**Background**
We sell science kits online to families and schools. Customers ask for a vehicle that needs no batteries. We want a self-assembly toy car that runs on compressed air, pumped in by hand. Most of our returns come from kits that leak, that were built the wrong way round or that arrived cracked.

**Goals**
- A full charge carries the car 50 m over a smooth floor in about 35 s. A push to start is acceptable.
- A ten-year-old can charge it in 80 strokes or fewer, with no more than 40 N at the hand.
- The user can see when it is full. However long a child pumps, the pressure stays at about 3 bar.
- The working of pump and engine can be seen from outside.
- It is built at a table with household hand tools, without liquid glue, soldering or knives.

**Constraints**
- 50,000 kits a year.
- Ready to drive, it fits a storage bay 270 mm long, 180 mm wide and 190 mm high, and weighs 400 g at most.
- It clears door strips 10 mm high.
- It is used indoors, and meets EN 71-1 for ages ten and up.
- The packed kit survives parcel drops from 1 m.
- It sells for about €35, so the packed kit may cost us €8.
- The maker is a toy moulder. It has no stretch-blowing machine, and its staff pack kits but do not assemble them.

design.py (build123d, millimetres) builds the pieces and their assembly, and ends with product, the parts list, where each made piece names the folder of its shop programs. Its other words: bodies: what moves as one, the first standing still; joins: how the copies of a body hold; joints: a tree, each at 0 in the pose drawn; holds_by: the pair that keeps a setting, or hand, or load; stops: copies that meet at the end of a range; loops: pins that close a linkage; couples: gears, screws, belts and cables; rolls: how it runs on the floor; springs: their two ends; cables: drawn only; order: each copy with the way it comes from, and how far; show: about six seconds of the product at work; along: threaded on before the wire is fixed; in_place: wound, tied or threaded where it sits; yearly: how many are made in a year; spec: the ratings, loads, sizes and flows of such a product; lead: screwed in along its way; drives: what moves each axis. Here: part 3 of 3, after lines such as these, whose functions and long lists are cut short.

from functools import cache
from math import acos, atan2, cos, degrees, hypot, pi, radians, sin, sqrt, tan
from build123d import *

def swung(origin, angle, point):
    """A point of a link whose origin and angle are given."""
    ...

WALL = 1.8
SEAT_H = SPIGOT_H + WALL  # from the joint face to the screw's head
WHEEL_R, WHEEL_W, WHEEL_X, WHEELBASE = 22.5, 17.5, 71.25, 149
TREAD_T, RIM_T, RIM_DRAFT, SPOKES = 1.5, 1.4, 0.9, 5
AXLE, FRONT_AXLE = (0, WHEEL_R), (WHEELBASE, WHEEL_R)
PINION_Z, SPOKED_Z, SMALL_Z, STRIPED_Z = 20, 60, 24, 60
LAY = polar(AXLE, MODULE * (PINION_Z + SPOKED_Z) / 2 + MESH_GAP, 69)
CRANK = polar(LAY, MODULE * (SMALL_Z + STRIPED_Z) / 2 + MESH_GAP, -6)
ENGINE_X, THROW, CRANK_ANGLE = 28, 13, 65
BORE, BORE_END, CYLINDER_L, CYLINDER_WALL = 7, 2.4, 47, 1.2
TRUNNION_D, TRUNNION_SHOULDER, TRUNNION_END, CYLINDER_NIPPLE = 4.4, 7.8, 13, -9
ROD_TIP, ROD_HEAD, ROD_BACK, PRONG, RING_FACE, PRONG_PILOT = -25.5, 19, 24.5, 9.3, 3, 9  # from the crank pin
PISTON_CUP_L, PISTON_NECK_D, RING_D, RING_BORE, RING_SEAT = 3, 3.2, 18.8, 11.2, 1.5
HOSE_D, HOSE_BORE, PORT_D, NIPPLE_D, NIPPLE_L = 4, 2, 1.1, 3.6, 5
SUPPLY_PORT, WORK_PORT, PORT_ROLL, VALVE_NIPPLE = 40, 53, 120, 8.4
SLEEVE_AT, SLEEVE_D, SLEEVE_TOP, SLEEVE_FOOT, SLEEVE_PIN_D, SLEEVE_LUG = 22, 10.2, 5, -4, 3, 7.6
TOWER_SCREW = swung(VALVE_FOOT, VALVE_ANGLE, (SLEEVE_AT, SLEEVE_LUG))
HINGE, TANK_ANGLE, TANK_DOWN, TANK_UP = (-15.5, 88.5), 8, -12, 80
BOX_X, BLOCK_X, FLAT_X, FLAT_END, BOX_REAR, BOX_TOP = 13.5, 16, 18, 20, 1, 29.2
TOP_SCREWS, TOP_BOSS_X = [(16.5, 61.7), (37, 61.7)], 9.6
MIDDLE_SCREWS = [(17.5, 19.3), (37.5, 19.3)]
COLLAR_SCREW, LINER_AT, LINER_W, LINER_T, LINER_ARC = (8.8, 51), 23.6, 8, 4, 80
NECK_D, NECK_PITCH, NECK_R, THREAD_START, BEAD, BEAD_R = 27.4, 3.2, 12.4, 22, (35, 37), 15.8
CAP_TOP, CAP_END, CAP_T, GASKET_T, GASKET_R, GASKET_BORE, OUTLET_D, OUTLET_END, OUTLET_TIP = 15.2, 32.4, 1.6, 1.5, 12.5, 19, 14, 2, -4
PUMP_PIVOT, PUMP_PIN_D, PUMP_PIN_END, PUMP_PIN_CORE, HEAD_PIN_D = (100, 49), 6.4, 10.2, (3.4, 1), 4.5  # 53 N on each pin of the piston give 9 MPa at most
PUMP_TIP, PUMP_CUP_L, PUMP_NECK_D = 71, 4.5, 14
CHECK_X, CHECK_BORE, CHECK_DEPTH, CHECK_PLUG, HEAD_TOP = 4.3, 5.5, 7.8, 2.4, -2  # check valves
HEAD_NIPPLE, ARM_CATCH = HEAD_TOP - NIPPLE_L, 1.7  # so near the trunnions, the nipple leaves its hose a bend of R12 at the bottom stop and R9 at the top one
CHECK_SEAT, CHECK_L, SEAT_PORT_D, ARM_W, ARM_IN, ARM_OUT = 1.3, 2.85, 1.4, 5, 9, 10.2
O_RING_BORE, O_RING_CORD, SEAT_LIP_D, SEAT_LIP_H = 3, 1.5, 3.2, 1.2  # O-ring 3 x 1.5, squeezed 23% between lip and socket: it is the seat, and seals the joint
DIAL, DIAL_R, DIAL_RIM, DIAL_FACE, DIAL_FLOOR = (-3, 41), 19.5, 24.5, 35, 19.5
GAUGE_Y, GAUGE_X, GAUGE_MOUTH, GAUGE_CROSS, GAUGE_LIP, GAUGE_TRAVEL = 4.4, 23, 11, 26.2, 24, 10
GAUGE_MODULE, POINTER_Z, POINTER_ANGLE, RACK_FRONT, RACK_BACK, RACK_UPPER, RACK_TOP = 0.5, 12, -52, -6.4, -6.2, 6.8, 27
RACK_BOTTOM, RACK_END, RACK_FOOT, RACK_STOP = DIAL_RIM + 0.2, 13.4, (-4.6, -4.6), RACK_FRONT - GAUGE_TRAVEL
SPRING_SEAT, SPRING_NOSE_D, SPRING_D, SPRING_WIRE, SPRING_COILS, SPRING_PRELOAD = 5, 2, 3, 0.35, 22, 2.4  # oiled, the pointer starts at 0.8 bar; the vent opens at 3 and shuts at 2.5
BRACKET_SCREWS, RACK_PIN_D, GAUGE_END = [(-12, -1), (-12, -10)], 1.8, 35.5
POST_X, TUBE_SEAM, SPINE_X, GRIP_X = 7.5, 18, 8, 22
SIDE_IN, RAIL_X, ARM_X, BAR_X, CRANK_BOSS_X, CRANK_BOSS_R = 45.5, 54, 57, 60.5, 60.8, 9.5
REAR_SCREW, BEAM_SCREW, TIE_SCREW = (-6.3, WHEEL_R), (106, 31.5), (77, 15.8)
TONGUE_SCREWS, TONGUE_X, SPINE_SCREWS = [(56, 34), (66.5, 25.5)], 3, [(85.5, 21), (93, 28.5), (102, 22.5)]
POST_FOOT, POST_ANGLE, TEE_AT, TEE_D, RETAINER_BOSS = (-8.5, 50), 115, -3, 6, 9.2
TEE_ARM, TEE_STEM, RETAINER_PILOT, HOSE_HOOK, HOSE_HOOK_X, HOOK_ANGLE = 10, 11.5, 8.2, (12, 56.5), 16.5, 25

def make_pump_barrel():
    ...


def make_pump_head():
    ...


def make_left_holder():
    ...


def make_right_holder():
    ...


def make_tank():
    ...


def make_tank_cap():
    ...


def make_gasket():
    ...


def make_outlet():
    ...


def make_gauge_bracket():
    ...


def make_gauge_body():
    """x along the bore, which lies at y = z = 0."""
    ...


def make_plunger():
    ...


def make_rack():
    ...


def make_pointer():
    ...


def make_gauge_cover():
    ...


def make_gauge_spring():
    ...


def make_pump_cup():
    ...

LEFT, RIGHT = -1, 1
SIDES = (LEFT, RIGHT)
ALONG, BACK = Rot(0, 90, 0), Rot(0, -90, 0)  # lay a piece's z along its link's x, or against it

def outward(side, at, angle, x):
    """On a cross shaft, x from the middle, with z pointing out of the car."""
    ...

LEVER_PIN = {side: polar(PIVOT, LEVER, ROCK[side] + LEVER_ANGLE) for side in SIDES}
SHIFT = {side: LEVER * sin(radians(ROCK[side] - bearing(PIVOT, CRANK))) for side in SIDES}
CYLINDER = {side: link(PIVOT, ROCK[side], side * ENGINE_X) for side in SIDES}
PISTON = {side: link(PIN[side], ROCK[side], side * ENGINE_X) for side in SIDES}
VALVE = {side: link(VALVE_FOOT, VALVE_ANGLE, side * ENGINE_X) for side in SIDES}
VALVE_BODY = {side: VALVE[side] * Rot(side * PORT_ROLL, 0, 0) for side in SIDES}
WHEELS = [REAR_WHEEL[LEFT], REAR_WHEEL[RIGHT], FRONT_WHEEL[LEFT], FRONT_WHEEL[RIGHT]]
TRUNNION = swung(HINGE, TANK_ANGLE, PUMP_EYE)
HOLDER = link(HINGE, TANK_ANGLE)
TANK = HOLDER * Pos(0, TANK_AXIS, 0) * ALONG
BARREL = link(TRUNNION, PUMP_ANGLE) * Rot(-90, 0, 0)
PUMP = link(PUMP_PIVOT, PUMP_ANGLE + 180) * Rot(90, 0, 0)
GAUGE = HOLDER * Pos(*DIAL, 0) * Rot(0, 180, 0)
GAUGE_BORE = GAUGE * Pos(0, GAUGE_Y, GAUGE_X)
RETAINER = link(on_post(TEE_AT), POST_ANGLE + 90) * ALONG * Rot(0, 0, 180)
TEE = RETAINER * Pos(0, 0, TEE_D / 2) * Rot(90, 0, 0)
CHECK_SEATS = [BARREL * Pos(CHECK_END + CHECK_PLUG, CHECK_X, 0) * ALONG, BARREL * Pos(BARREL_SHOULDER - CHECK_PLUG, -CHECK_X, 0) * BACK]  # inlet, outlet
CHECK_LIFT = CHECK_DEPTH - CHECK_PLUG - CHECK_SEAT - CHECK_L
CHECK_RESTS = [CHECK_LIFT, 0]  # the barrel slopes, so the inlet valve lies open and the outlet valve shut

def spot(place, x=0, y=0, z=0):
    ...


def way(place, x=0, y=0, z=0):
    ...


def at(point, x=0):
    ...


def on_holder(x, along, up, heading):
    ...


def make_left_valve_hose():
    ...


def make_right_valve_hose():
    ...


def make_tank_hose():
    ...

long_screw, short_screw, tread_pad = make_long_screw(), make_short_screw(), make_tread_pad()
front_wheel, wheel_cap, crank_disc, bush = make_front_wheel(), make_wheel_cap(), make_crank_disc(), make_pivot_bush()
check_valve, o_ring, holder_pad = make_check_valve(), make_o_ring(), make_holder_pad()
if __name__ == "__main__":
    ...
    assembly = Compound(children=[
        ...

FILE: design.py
        PUMP * Pos(PUMP_TIP - 1.6, 0, 0) * BACK * make_pump_cup(),  # Pump cup-1
        BARREL * make_pump_barrel(),  # Pump barrel-1
        BARREL * make_pump_head(),  # Pump head-1
        *[seat * Pos(0, 0, CHECK_SEAT + lift) * check_valve for seat, lift in zip(CHECK_SEATS, CHECK_RESTS)],  # Check valve
        *[seat * Pos(0, 0, O_RING_CORD / 2) * o_ring for seat in CHECK_SEATS],  # O-ring
        HOLDER * make_left_holder(),  # Left holder-1
        HOLDER * make_right_holder(),  # Right holder-1
        *[TANK * Location((0, 0, LINER_AT), (0, 0, 90 + side * 90 - LINER_ARC / 2)) * holder_pad for side in SIDES],  # Holder pad
        outward(LEFT, TRUNNION, TANK_ANGLE, 0) * bush,  # Left pivot bush-1
        outward(RIGHT, TRUNNION, TANK_ANGLE, 0) * bush,  # Right pivot bush-1
        TANK * make_tank(),  # Tank-1
        TANK * make_tank_cap(),  # Tank cap-1
        TANK * Pos(0, 0, CAP_TOP + 2 * CAP_T - 0.1) * make_gasket(),  # Gasket-1
        TANK * make_outlet(),  # Outlet-1
        GAUGE * make_gauge_bracket(),  # Gauge bracket-1
        GAUGE_BORE * make_gauge_body(),  # Gauge body-1
        GAUGE_BORE * make_plunger(),  # Plunger-1
        GAUGE * make_rack(),  # Rack-1
        GAUGE * make_pointer(),  # Pointer-1
        GAUGE * make_gauge_cover(),  # Gauge cover-1
        GAUGE_BORE * Pos(RACK_STOP, 0, 0) * ALONG * make_gauge_spring(),  # Gauge spring-1
        make_left_valve_hose(),  # Left valve hose-1
        make_right_valve_hose(),  # Right valve hose-1
        make_tank_hose(),  # Tank hose-1
        *[outward(LEFT, at, 0, x) * long_screw for at, x in [*((at, TONGUE_X + WALL) for at in TONGUE_SCREWS), *((at, SEAT_H) for at in SPINE_SCREWS)]],  # Long screw
        *[outward(side, at, 0, x) * long_screw for side in SIDES for at, x in ((REAR_SCREW, TUBE_SEAM + SEAT_H), (BEAM_SCREW, ENGINE_X + SEAT_H), (TIE_SCREW, ENGINE_X + SEAT_H), (TOWER_SCREW, ENGINE_X + SLEEVE_D / 2 + WALL))],  # Long screw
        *[outward(side, swung(HINGE, TANK_ANGLE, at), 0, SEAT_H) * long_screw for side, places in ((LEFT, [(0, 0), *MIDDLE_SCREWS, COLLAR_SCREW]), (RIGHT, TOP_SCREWS)) for at in places],  # Long screw
        RETAINER * Pos(0, RETAINER_BOSS, 2.5) * long_screw,  # Long screw-20
        *[PISTON[side] * Pos(RING_SEAT, y, 0) * BACK * short_screw for side in SIDES for y in (-PRONG, PRONG)],  # Short screw
        *[GAUGE * Pos(*at, DIAL_FLOOR) * short_screw for at in BRACKET_SCREWS],  # Short screw
    ])


def copies(piece, first, last):
    return [f"{piece}-{k}" for k in range(first, last + 1)]


def put(names, origin=None, travel=30):
    names = [names] if isinstance(names, str) else names
    return {"put": names, "from": origin, "travel": travel} if origin else {"put": names}


def made(folder, material, finish):
    return {"folder": folder, "material": material, "finish": finish}


def hose(*through):
    return {"d": HOSE_D, "finish": RED, "through": [list(point) for point in through]}


def pushed_on(body, tip, heading):
    """The two ends of the stretch of hose that covers a nipple; x points out of the tip, and the hose runs with it (1) or against it (-1)."""
    return [(body, spot(tip, back), way(tip, heading)) for back in (0.2 - NIPPLE_L, 0)[::heading]]


def bought_hose(length):
    return {"bought": f"silicone hose 4 x 2 x {length}", "material": "silicone", "finish": RED, "tube": HOSE_D, "grams": round(length * 0.011, 1)}


WHITE, BLUE, YELLOW, RED, CLEAR = "#f1f0ea plastic", "#0f68bd plastic", "#f7a712 plastic", "#c81e24 rubber", "clear"
POM, NBR = "acetal (POM)", "rubber NBR"
HAND, NUMBER, OUT = {LEFT: "left", RIGHT: "right"}, {LEFT: 1, RIGHT: 2}, {LEFT: [-1, 0, 0], RIGHT: [1, 0, 0]}
CROSS = [1, 0, 0]
WHEEL_COPIES = ["Geared wheel-1", "Rear wheel-1", "Front wheel-1", "Front wheel-2"]
PADS = [copies("Tread pad", SPOKES * k + 1, SPOKES * (k + 1)) for k in range(4)]
SPOOL_CUPS = {LEFT: copies("Small cup", 1, 3), RIGHT: copies("Small cup", 4, 6)}
RING_SCREWS = {LEFT: copies("Short screw", 1, 2), RIGHT: copies("Short screw", 3, 4)}
SIDE_SCREWS = {LEFT: copies("Long screw", 6, 9), RIGHT: copies("Long screw", 10, 13)}
VALVE_OPEN, VALVE_SHUT = SHIFT[RIGHT], SHIFT[LEFT]
PRESSURE = 3  # bar at which the relief vent opens
GEARING = STRIPED_Z / SMALL_Z * SPOKED_Z / PINION_Z
PEAK_TORQUE = PRESSURE / 10 * pi * BORE ** 2 / 4 * THROW / 1000  # 11.5 N on a piston give 0.15 N m
CRANK_SPEED = round(degrees(50000 / 35 / WHEEL_R) / GEARING)  # 81 rpm carry the car 50 m in 35 s


def engine_steps(side):
    n, hand = NUMBER[side], HAND[side]
    axis, valve_axis = way(CYLINDER[side], 1), way(VALVE[side], 1)
    down, valve_down = way(CYLINDER[side], -1), way(VALVE[side], -1)
    return [
        {"group": f"{hand} spool", "steps": [put(f"Spool-{n}"), *(put(cup, valve_axis, 35) for cup in SPOOL_CUPS[side])]},
        {"group": f"{hand} valve", "steps": [put(f"Valve body-{n}"), put(f"Valve holder-{n}", valve_down, 15) | {"turn": {"at": spot(VALVE[side]), "axis": valve_axis, "angle": side * (PORT_ROLL - 180)}},
                                             put(f"@{hand} spool", valve_down, 55)]},
        {"group": f"{hand} engine", "steps": [put(f"Piston rod-{n}"), put(f"Piston cup-{n}", down, 8), put(f"Crank ring-{n}", down, 35), put(RING_SCREWS[side], down, 12),
                                              put(f"Cylinder-{n}", down, 35), put(f"@{hand} valve", way(VALVE[side], 0, -1), 20)]},
        put(f"@{hand} engine", OUT[side], 30)]


def wheel_steps(k, *more):
    return {"group": f"wheel {k + 1}", "steps": [put(WHEEL_COPIES[k]), *(put(pad, way(WHEELS[k] * Rot(0, 0, 360 * (n + 0.5) / SPOKES), 1), 10) for n, pad in enumerate(PADS[k])), *more]}


# Air: pump > outlet valve > gauge cross <> tank; gauge cross > tee > both valves > cylinders; the cylinders vent through the valves' open tops.
# There is no electric part. Of the seven hoses, four bend with the joints that they cross, and are listed as cables
HOSE_TURN = {LEFT: ([-0.1, 0.3, -0.95], [-37.5, 99, 20], [0.75, -0.45, -0.5]), RIGHT: ([0.35, 0.45, -0.8], [36.5, 99.5, 34.5], [-0.7, -0.1, -0.7])}  # behind the front beam
HOSES = [
    *(hose(*pushed_on("frame", VALVE_BODY[side] * Pos(WORK_PORT, VALVE_NIPPLE) * Rot(0, 0, 90), 1),
           ("frame", [side * 44, 63, 87], [side * 0.35, 0.95, -0.1]),
           ("frame", [side * 41.5, 93, 52], HOSE_TURN[side][0]),
           (f"{HAND[side]} cylinder", *HOSE_TURN[side][1:]),
           *pushed_on(f"{HAND[side]} cylinder", CYLINDER[side] * Pos(CYLINDER_NIPPLE, 0) * Rot(0, 0, 180), -1)) for side in SIDES),
    hose(*pushed_on("barrel", BARREL * Pos(HEAD_NIPPLE, -CHECK_X) * Rot(0, 0, 180), 1),
         ("holder", *on_holder(2.6, 15.3, 14.8, (-0.1, -0.8, 0.6))),  # between the stop's tooth and the screw's boss
         ("holder", *on_holder(1.2, BOX_REAR + 1, 21.8, (0, -0.96, 0.28))),
         ("holder", *on_holder(9, -42, 25, (-0.15, -1, 0.1))),
         ("holder", *on_holder(-8, -58, 37, (-0.85, 0.1, 0.5))),
         *pushed_on("holder", GAUGE_BORE * Pos(GAUGE_END, 0), -1)),
    hose(*pushed_on("holder", GAUGE_BORE * Pos(GAUGE_CROSS, -VALVE_NIPPLE) * Rot(0, 0, -90), 1),
         ("frame", [-14, -56, 73], [0.27, -0.1, -0.96]),
         ("frame", [-3, -43, 41], [0.25, 0.85, -0.45]),
         *pushed_on("frame", TEE * Pos(0, TEE_STEM) * Rot(0, 0, 90), -1)),
]

product = {
    "name": "Air power engine car (toy kit)",
    "yearly": 50000,
    "pieces": {
        "Middle frame": made("middle_frame", "ABS", WHITE),
        "Left inner frame": made("left_inner_frame", "ABS", WHITE),
        "Right inner frame": made("right_inner_frame", "ABS", WHITE),
        "Left side frame": made("left_side_frame", "clear ABS", CLEAR),
        "Right side frame": made("right_side_frame", "clear ABS", CLEAR),
        "Grip": made("grip", "ABS", BLUE),
        "Geared wheel": made("geared_wheel", "ABS", YELLOW),
        "Rear wheel": made("rear_wheel", "ABS", YELLOW),
        "Front wheel": made("front_wheel", "ABS", YELLOW),
        "Wheel cap": made("wheel_cap", "ABS", YELLOW),
        "Tread pad": made("tread_pad", "foam", "#232120 rubber"),
        "Rear axle": made("rear_axle", "free-cutting steel 11SMnPb30", "zinc steel"),
        "Crankshaft": made("crankshaft", "free-cutting steel 11SMnPb30", "zinc steel"),
        "Layshaft": made("layshaft", "cold-heading steel C10C", "zinc steel"),
        "Spoked gear": made("spoked_gear", POM, BLUE),
        "Small gear": made("small_gear", "PA6", BLUE),
        "Striped gear": made("striped_gear", POM, BLUE),
        "Timing disc": made("timing_disc", POM, BLUE),
        "Crank disc": made("crank_disc", POM, BLUE),
        "Cylinder": made("cylinder", "PC", CLEAR),
        "Piston rod": made("piston_rod", POM, YELLOW),
        "Crank ring": made("crank_ring", "PA6", BLUE),
        "Piston cup": made("piston_cup", NBR, RED),
        "Valve body": made("valve_body", "PC", CLEAR),
        "Valve holder": made("valve_holder", "ABS", BLUE),
        "Spool": made("spool", POM, YELLOW),
        "Small cup": made("small_cup", NBR, RED),
        "Tee": made("tee", "PC", CLEAR),
        "Tee retainer": made("tee_retainer", "ABS", YELLOW),
        "Pump piston": made("pump_piston", "ABS", BLUE),
        "Pump cup": made("pump_cup", NBR, RED),
        "Pump barrel": made("pump_barrel", "PC", CLEAR),
        "Pump head": made("pump_head", "PC", CLEAR),
        "Check valve": made("check_valve", "PP", "#7db7e8 plastic"),
        "Left holder": made("left_holder", "ABS", BLUE),
        "Right holder": made("right_holder", "ABS", BLUE),
        "Holder pad": made("holder_pad", "foam", "#232120 rubber"),
        "Left pivot bush": made("pivot_bush", POM, YELLOW),
        "Right pivot bush": made("pivot_bush", POM, BLUE),
        "Tank": made("tank", "PET", CLEAR),
        "Tank cap": made("tank_cap", "PP", WHITE),
        "Gasket": made("gasket", NBR, "black rubber"),
        "Outlet": made("outlet", "ABS", YELLOW),
        "Gauge bracket": made("gauge_bracket", "ABS", YELLOW),
        "Gauge body": made("gauge_body", "PC", CLEAR),
        "Plunger": made("plunger", POM, BLUE),
        "Rack": made("rack", "PA6", BLUE),
        "Pointer": made("pointer", POM, YELLOW),
        "Gauge cover": made("gauge_cover", "PC", CLEAR),
        "Gauge spring": made("gauge_spring", "spring steel", "steel"),
        "Left valve hose": bought_hose(90),
        "Right valve hose": bought_hose(90),
        "Tank hose": bought_hose(105),
        "Gear pin": {"bought": "ISO2338 3x18"},
        "O-ring": {"bought": "ORING 3x1.5"},
        "Long screw": {"bought": "TAPPING 2.2x9.5"},
        "Short screw": {"bought": "TAPPING 2.2x6.5"},
    },
    "bodies": {
        "frame": ["Middle frame-1"],
        "rear axle": ["Rear axle-1", *WHEEL_COPIES[:2], *PADS[0], *PADS[1]],
        "left front wheel": [WHEEL_COPIES[2], *PADS[2]],
        "right front wheel": [WHEEL_COPIES[3], *PADS[3]],
        "layshaft": ["Layshaft-1", "Spoked gear-1", "Small gear-1"],
        "striped gear": ["Striped gear-1", "Gear pin-1"],
        "crankshaft": ["Crankshaft-1", "Crank disc-1", "Crank disc-2"],
        "timing disc": ["Timing disc-1"],
        **{f"{HAND[side]} cylinder": [f"Cylinder-{NUMBER[side]}"] for side in SIDES},
        **{f"{HAND[side]} piston": [f"{piece}-{NUMBER[side]}" for piece in ("Piston rod", "Crank ring", "Piston cup")] + RING_SCREWS[side] for side in SIDES},
        **{f"{HAND[side]} spool": [f"Spool-{NUMBER[side]}", *SPOOL_CUPS[side]] for side in SIDES},
        "holder": ["Left holder-1", "Right holder-1", "Holder pad-1", "Holder pad-2", "Left pivot bush-1", "Right pivot bush-1", "Tank-1", "Tank cap-1", "Gasket-1", "Outlet-1", "Gauge bracket-1", "Gauge body-1", "Gauge cover-1", "Gauge spring-1", "Tank hose-1",
                   *copies("Long screw", 14, 19), *copies("Short screw", 5, 6)],
        "barrel": ["Pump barrel-1", "Pump head-1", "O-ring-1", "O-ring-2"],
        "pump piston": ["Pump piston-1", "Pump cup-1"],
        "inlet valve": ["Check valve-1"],
        "outlet valve": ["Check valve-2"],
        "plunger": ["Plunger-1", "Small cup-7", "Rack-1"],
        "pointer": ["Pointer-1"],
    },
    "joins": [
        *([wheel, "Rear axle-1", "press"] for wheel in WHEEL_COPIES[:2]),
        *([pad, wheel, "glue"] for wheel, pads in zip(WHEEL_COPIES, PADS) for pad in pads),
        ["Wheel cap-1", "Left side frame-1", "snap"], ["Wheel cap-2", "Right side frame-1", "snap"],
        ["Spoked gear-1", "Layshaft-1", "press"], ["Small gear-1", "Layshaft-1", "press"], ["Striped gear-1", "Gear pin-1", "press"],
        *([f"Crank disc-{n}", "Crankshaft-1", "press"] for n in (1, 2)),
        *([f"Valve body-{n}", f"Valve holder-{n}", "press"] for n in (1, 2)),
        ["Left pivot bush-1", "Left holder-1", "press"], ["Right pivot bush-1", "Right holder-1", "press"],
        ["Holder pad-1", "Left holder-1", "glue"], ["Holder pad-2", "Right holder-1", "glue"], ["Holder pad-1", "Tank cap-1", "clamp"], ["Holder pad-2", "Tank cap-1", "clamp"],
        ["Pump head-1", "Pump barrel-1", "snap"],
        *([f"{HAND[side].title()} valve hose-1", piece, "press"] for side in SIDES for piece in ("Tee-1", f"Valve body-{NUMBER[side]}")),  # a hose grips by its stretch
        ["Tank hose-1", "Outlet-1", "press"], ["Tank hose-1", "Gauge body-1", "press"],
        ["Rack-1", "Plunger-1", "press"],  # a light fit: it is the pointer's hub that keeps the rack's pin in the eye
        ["Gauge cover-1", "Gauge bracket-1", "snap"],
    ],
    "joints": [
        {"name": "crank", "type": "hinge", "on": "frame", "moves": "striped gear", "at": at(CRANK, -SIDE_IN), "axis": CROSS},
        {"name": "crankshaft", "type": "hinge", "on": "frame", "moves": "crankshaft", "at": at(CRANK), "axis": CROSS},
        {"name": "timing disc", "type": "hinge", "on": "frame", "moves": "timing disc", "at": at(CRANK, SIDE_IN), "axis": CROSS},
        {"name": "layshaft", "type": "hinge", "on": "frame", "moves": "layshaft", "at": at(LAY, -SIDE_IN), "axis": CROSS},
        {"name": "rear axle", "type": "hinge", "on": "frame", "moves": "rear axle", "at": at(AXLE), "axis": CROSS},
        *({"name": f"{HAND[side]} front wheel", "type": "hinge", "on": "frame", "moves": f"{HAND[side]} front wheel", "at": at(FRONT_AXLE, side * WHEEL_X), "axis": CROSS} for side in SIDES),
        *({"name": f"{HAND[side]} cylinder", "type": "hinge", "on": "frame", "moves": f"{HAND[side]} cylinder", "at": spot(CYLINDER[side]), "axis": CROSS} for side in SIDES),
        *({"name": f"{HAND[side]} piston", "type": "slide", "on": f"{HAND[side]} cylinder", "moves": f"{HAND[side]} piston", "at": spot(PISTON[side]), "axis": way(PISTON[side], 1)} for side in SIDES),
        *({"name": f"{HAND[side]} spool", "type": "slide", "on": "frame", "moves": f"{HAND[side]} spool", "at": spot(VALVE[side], SUPPLY_PORT), "axis": way(VALVE[side], 1)} for side in SIDES),
        {"name": "tank", "type": "hinge", "on": "frame", "moves": "holder", "at": at(HINGE), "axis": CROSS, "range": [TANK_DOWN - TANK_ANGLE, TANK_UP - TANK_ANGLE], "holds_by": ["Pump cup-1", "Pump barrel-1"]},
        {"name": "barrel", "type": "hinge", "on": "holder", "moves": "barrel", "at": at(TRUNNION), "axis": CROSS},
        {"name": "pump", "type": "slide", "on": "barrel", "moves": "pump piston", "at": spot(PUMP, PUMP_TIP), "axis": way(BARREL, 1)},
        *({"name": name, "type": "slide", "on": "barrel", "moves": name, "at": spot(seat), "axis": way(seat, 0, 0, 1), "range": [-lift, CHECK_LIFT - lift], "holds_by": "load"}
          for name, seat, lift in zip(("inlet valve", "outlet valve"), CHECK_SEATS, CHECK_RESTS)),
        {"name": "gauge", "type": "slide", "on": "holder", "moves": "plunger", "at": spot(GAUGE_BORE, GAUGE_LIP), "axis": way(GAUGE, -1), "range": [0, GAUGE_TRAVEL]},
        {"name": "pointer", "type": "hinge", "on": "holder", "moves": "pointer", "at": spot(GAUGE, 0, 0, DIAL_RIM), "axis": CROSS},
    ],
    "drives": [{"joint": "crank", "by": ["Cylinder-1", "Piston rod-1"], "rated": round(PEAK_TORQUE * 2 / pi, 3), "peak": round(PEAK_TORQUE, 3), "speed": CRANK_SPEED}],
    "stops": [
        {"joint": "tank", "at": TANK_DOWN - TANK_ANGLE, "between": ["Left holder-1", "Middle frame-1"]},
        {"joint": "tank", "at": TANK_UP - TANK_ANGLE, "between": ["Left holder-1", "Middle frame-1"]},
        {"joint": "gauge", "at": 0, "between": ["Rack-1", "Gauge body-1"]},
        {"joint": "gauge", "at": GAUGE_TRAVEL, "between": ["Rack-1", "Gauge bracket-1"]},
        {"joint": "inlet valve", "at": -CHECK_LIFT, "between": ["Check valve-1", "O-ring-1"]},
        {"joint": "inlet valve", "at": 0, "between": ["Check valve-1", "Pump barrel-1"]},
        {"joint": "outlet valve", "at": 0, "between": ["Check valve-2", "O-ring-2"]},
        {"joint": "outlet valve", "at": CHECK_LIFT, "between": ["Check valve-2", "Pump head-1"]},
    ],
    "loops": [
        *({"between": [f"{HAND[side]} piston", disc], "at": spot(PISTON[side]), "axis": CROSS} for side, disc in ((LEFT, "striped gear"), (LEFT, "crankshaft"), (RIGHT, "crankshaft"), (RIGHT, "timing disc"))),
        *({"type": "slot", "between": [f"{HAND[side]} spool", f"{HAND[side]} cylinder"], "at": at(LEVER_PIN[side], side * ENGINE_X), "axis": CROSS, "along": way(VALVE[side], 0, 1)} for side in SIDES),
        {"between": ["pump piston", "frame"], "at": at(PUMP_PIVOT), "axis": CROSS},
    ],
    "couples": [
        {"follows": "layshaft", "drive": "crank", "ratio": -STRIPED_Z / SMALL_Z, "between": ["Small gear-1", "Striped gear-1"]},
        {"follows": "rear axle", "drive": "layshaft", "ratio": -SPOKED_Z / PINION_Z, "between": ["Geared wheel-1", "Spoked gear-1"]},
        {"follows": "pointer", "drive": "gauge", "ratio": degrees(2 / (GAUGE_MODULE * POINTER_Z)), "between": ["Pointer-1", "Rack-1"]},
    ],
    "rolls": {"along": [0, 1, 0], "wheels": [["rear axle", *PADS[0], *PADS[1]], ["left front wheel", *PADS[2]], ["right front wheel", *PADS[3]]], "driven_by": "rear axle"},
    "springs": [{"copy": "Gauge spring-1", "from": ["holder", spot(GAUGE_BORE, RACK_STOP)], "to": ["plunger", spot(GAUGE_BORE, SPRING_SEAT)]}],
    "cables": HOSES,
    "order": [  # every cup, rail and pin gets silicone oil as it goes in, and the nipples stay dry
        put("Middle frame-1"),
        put("Right inner frame-1", OUT[RIGHT]),
        {"group": "pump piston", "steps": [put("Pump piston-1"), put("Pump cup-1", way(PUMP, 1), 10)]},
        {"group": "pump head", "steps": [put("Pump head-1"), *(put(name, way(BARREL, 1), 15) for name in ("O-ring-1", "Check valve-2"))]},
        {"group": "pump", "steps": [put("Pump barrel-1"), *(put(name, way(BARREL, -1), 15) for name in ("O-ring-2", "Check valve-1", "@pump head")), put("@pump piston", way(BARREL, 1), 70)]},
        put("@pump", OUT[LEFT]),
        put("Left inner frame-1", OUT[LEFT]),
        put(copies("Long screw", 1, 5), OUT[LEFT], 15),
        put("Crankshaft-1", OUT[LEFT]),
        *(put(f"Crank disc-{NUMBER[side]}", OUT[side]) for side in SIDES),
        *({"group": f"{HAND[side]} holder", "steps": [put(f"{HAND[side].title()} holder-1"), put(f"{HAND[side].title()} pivot bush-1", OUT[-side], 25), put(f"Holder pad-{NUMBER[side]}", OUT[-side], 25)]} for side in SIDES),
        put("@right holder", OUT[RIGHT]),
        {"group": "cap", "steps": [put("Tank cap-1"), put("Outlet-1", way(TANK, 0, 0, 1), 40), put("Gasket-1", way(TANK, 0, 0, 1), 20), put("Tank-1", way(TANK, 0, 0, 1), 20) | {"lead": NECK_PITCH, "at": spot(TANK)}]},
        put("@cap", OUT[LEFT], 50),
        put("@left holder", OUT[LEFT], 40),  # it closes over the pump's hose
        put(copies("Long screw", 14, 17), OUT[LEFT], 25),
        put(copies("Long screw", 18, 19), OUT[RIGHT], 20),
        *engine_steps(LEFT),
        {"group": "crank gear", "steps": [put("Striped gear-1"), put("Gear pin-1", OUT[LEFT], 10)]},
        {"group": "layshaft", "steps": [put("Spoked gear-1"), put("Layshaft-1", OUT[RIGHT], 15)]},
        {"group": "left side", "steps": [put("Left side frame-1"), put("@crank gear", OUT[RIGHT], 45), put("@layshaft", OUT[LEFT], 25), put("Small gear-1", OUT[RIGHT], 30)]},
        put("@left side", OUT[LEFT], 50),
        put(SIDE_SCREWS[LEFT], OUT[LEFT], 45),
        put("Grip-1", OUT[RIGHT], 20),
        *engine_steps(RIGHT),
        put("Timing disc-1", OUT[RIGHT], 15),
        put("Right side frame-1", OUT[RIGHT], 50),
        put(SIDE_SCREWS[RIGHT], OUT[RIGHT], 45),
        put("Gauge bracket-1", OUT[LEFT], 20),
        put(copies("Short screw", 5, 6), OUT[LEFT], 15),
        {"group": "gauge", "steps": [put("Plunger-1"), put("Small cup-7", way(GAUGE, 1), 6), put("Gauge body-1", way(GAUGE, 1), 20), put("Gauge spring-1", way(GAUGE, -1), 15), put("Rack-1", OUT[LEFT], 10)]},
        put("@gauge", OUT[LEFT], 20),
        put("Pointer-1", OUT[LEFT], 20),
        put("Gauge cover-1", OUT[LEFT], 15),
        *(put(name, way(RETAINER, 0, 0, 1), 20) for name in ("Tee-1", "Tee retainer-1", "Long screw-20")),
        *({"put": [name], "in_place": "threaded"} for name in ("Left valve hose-1", "Right valve hose-1", "Tank hose-1")),  # laid in by hand and pushed on their nipples
        wheel_steps(0, put("Rear axle-1", OUT[RIGHT], 20)), put("@wheel 1", OUT[LEFT], 130),
        wheel_steps(1), put("@wheel 2", OUT[RIGHT], 20),
        wheel_steps(2), put("@wheel 3", OUT[LEFT], 20), put("Wheel cap-1", OUT[LEFT], 15),
        wheel_steps(3), put("@wheel 4", OUT[RIGHT], 20), put("Wheel cap-2", OUT[RIGHT], 15),
    ],
    "show": [
        *({"move": move, "seconds": 0.8} for charge in (4, 8) for move in ({"tank": 60, "inlet valve": 0, "outlet valve": 0},
                                                                           {"tank": TANK_DOWN - TANK_ANGLE, "inlet valve": -CHECK_LIFT, "outlet valve": CHECK_LIFT, "gauge": charge})),
        {"move": {"crank": -360, "outlet valve": 0, "gauge": 7}, "seconds": 3.2, "steady": True},
    ],
    "spec": {
        "grams": 330,
        "size": [160, None, None],
        "loads": [{"in": "Tank-1", "bar": PRESSURE}],
        "flows": [
            {"of": "air", "bar": PRESSURE, "bore": 1, "in": spot(TANK, 0, 0, OUTLET_END + 3), "out": spot(GAUGE_BORE, GAUGE_CROSS, 2 - VALVE_NIPPLE)},
            *({"of": "air", "bar": PRESSURE, "bore": 1, "in": spot(TEE, 0, TEE_STEM - 4.3), "out": spot(VALVE_BODY[side], WORK_PORT, VALVE_NIPPLE - 4),
               "open": {f"{HAND[side]} spool": round(VALVE_OPEN - SHIFT[side], 1)}, "shut": {f"{HAND[side]} spool": round(VALVE_SHUT - SHIFT[side], 1)}} for side in SIDES),
        ],
    },
}
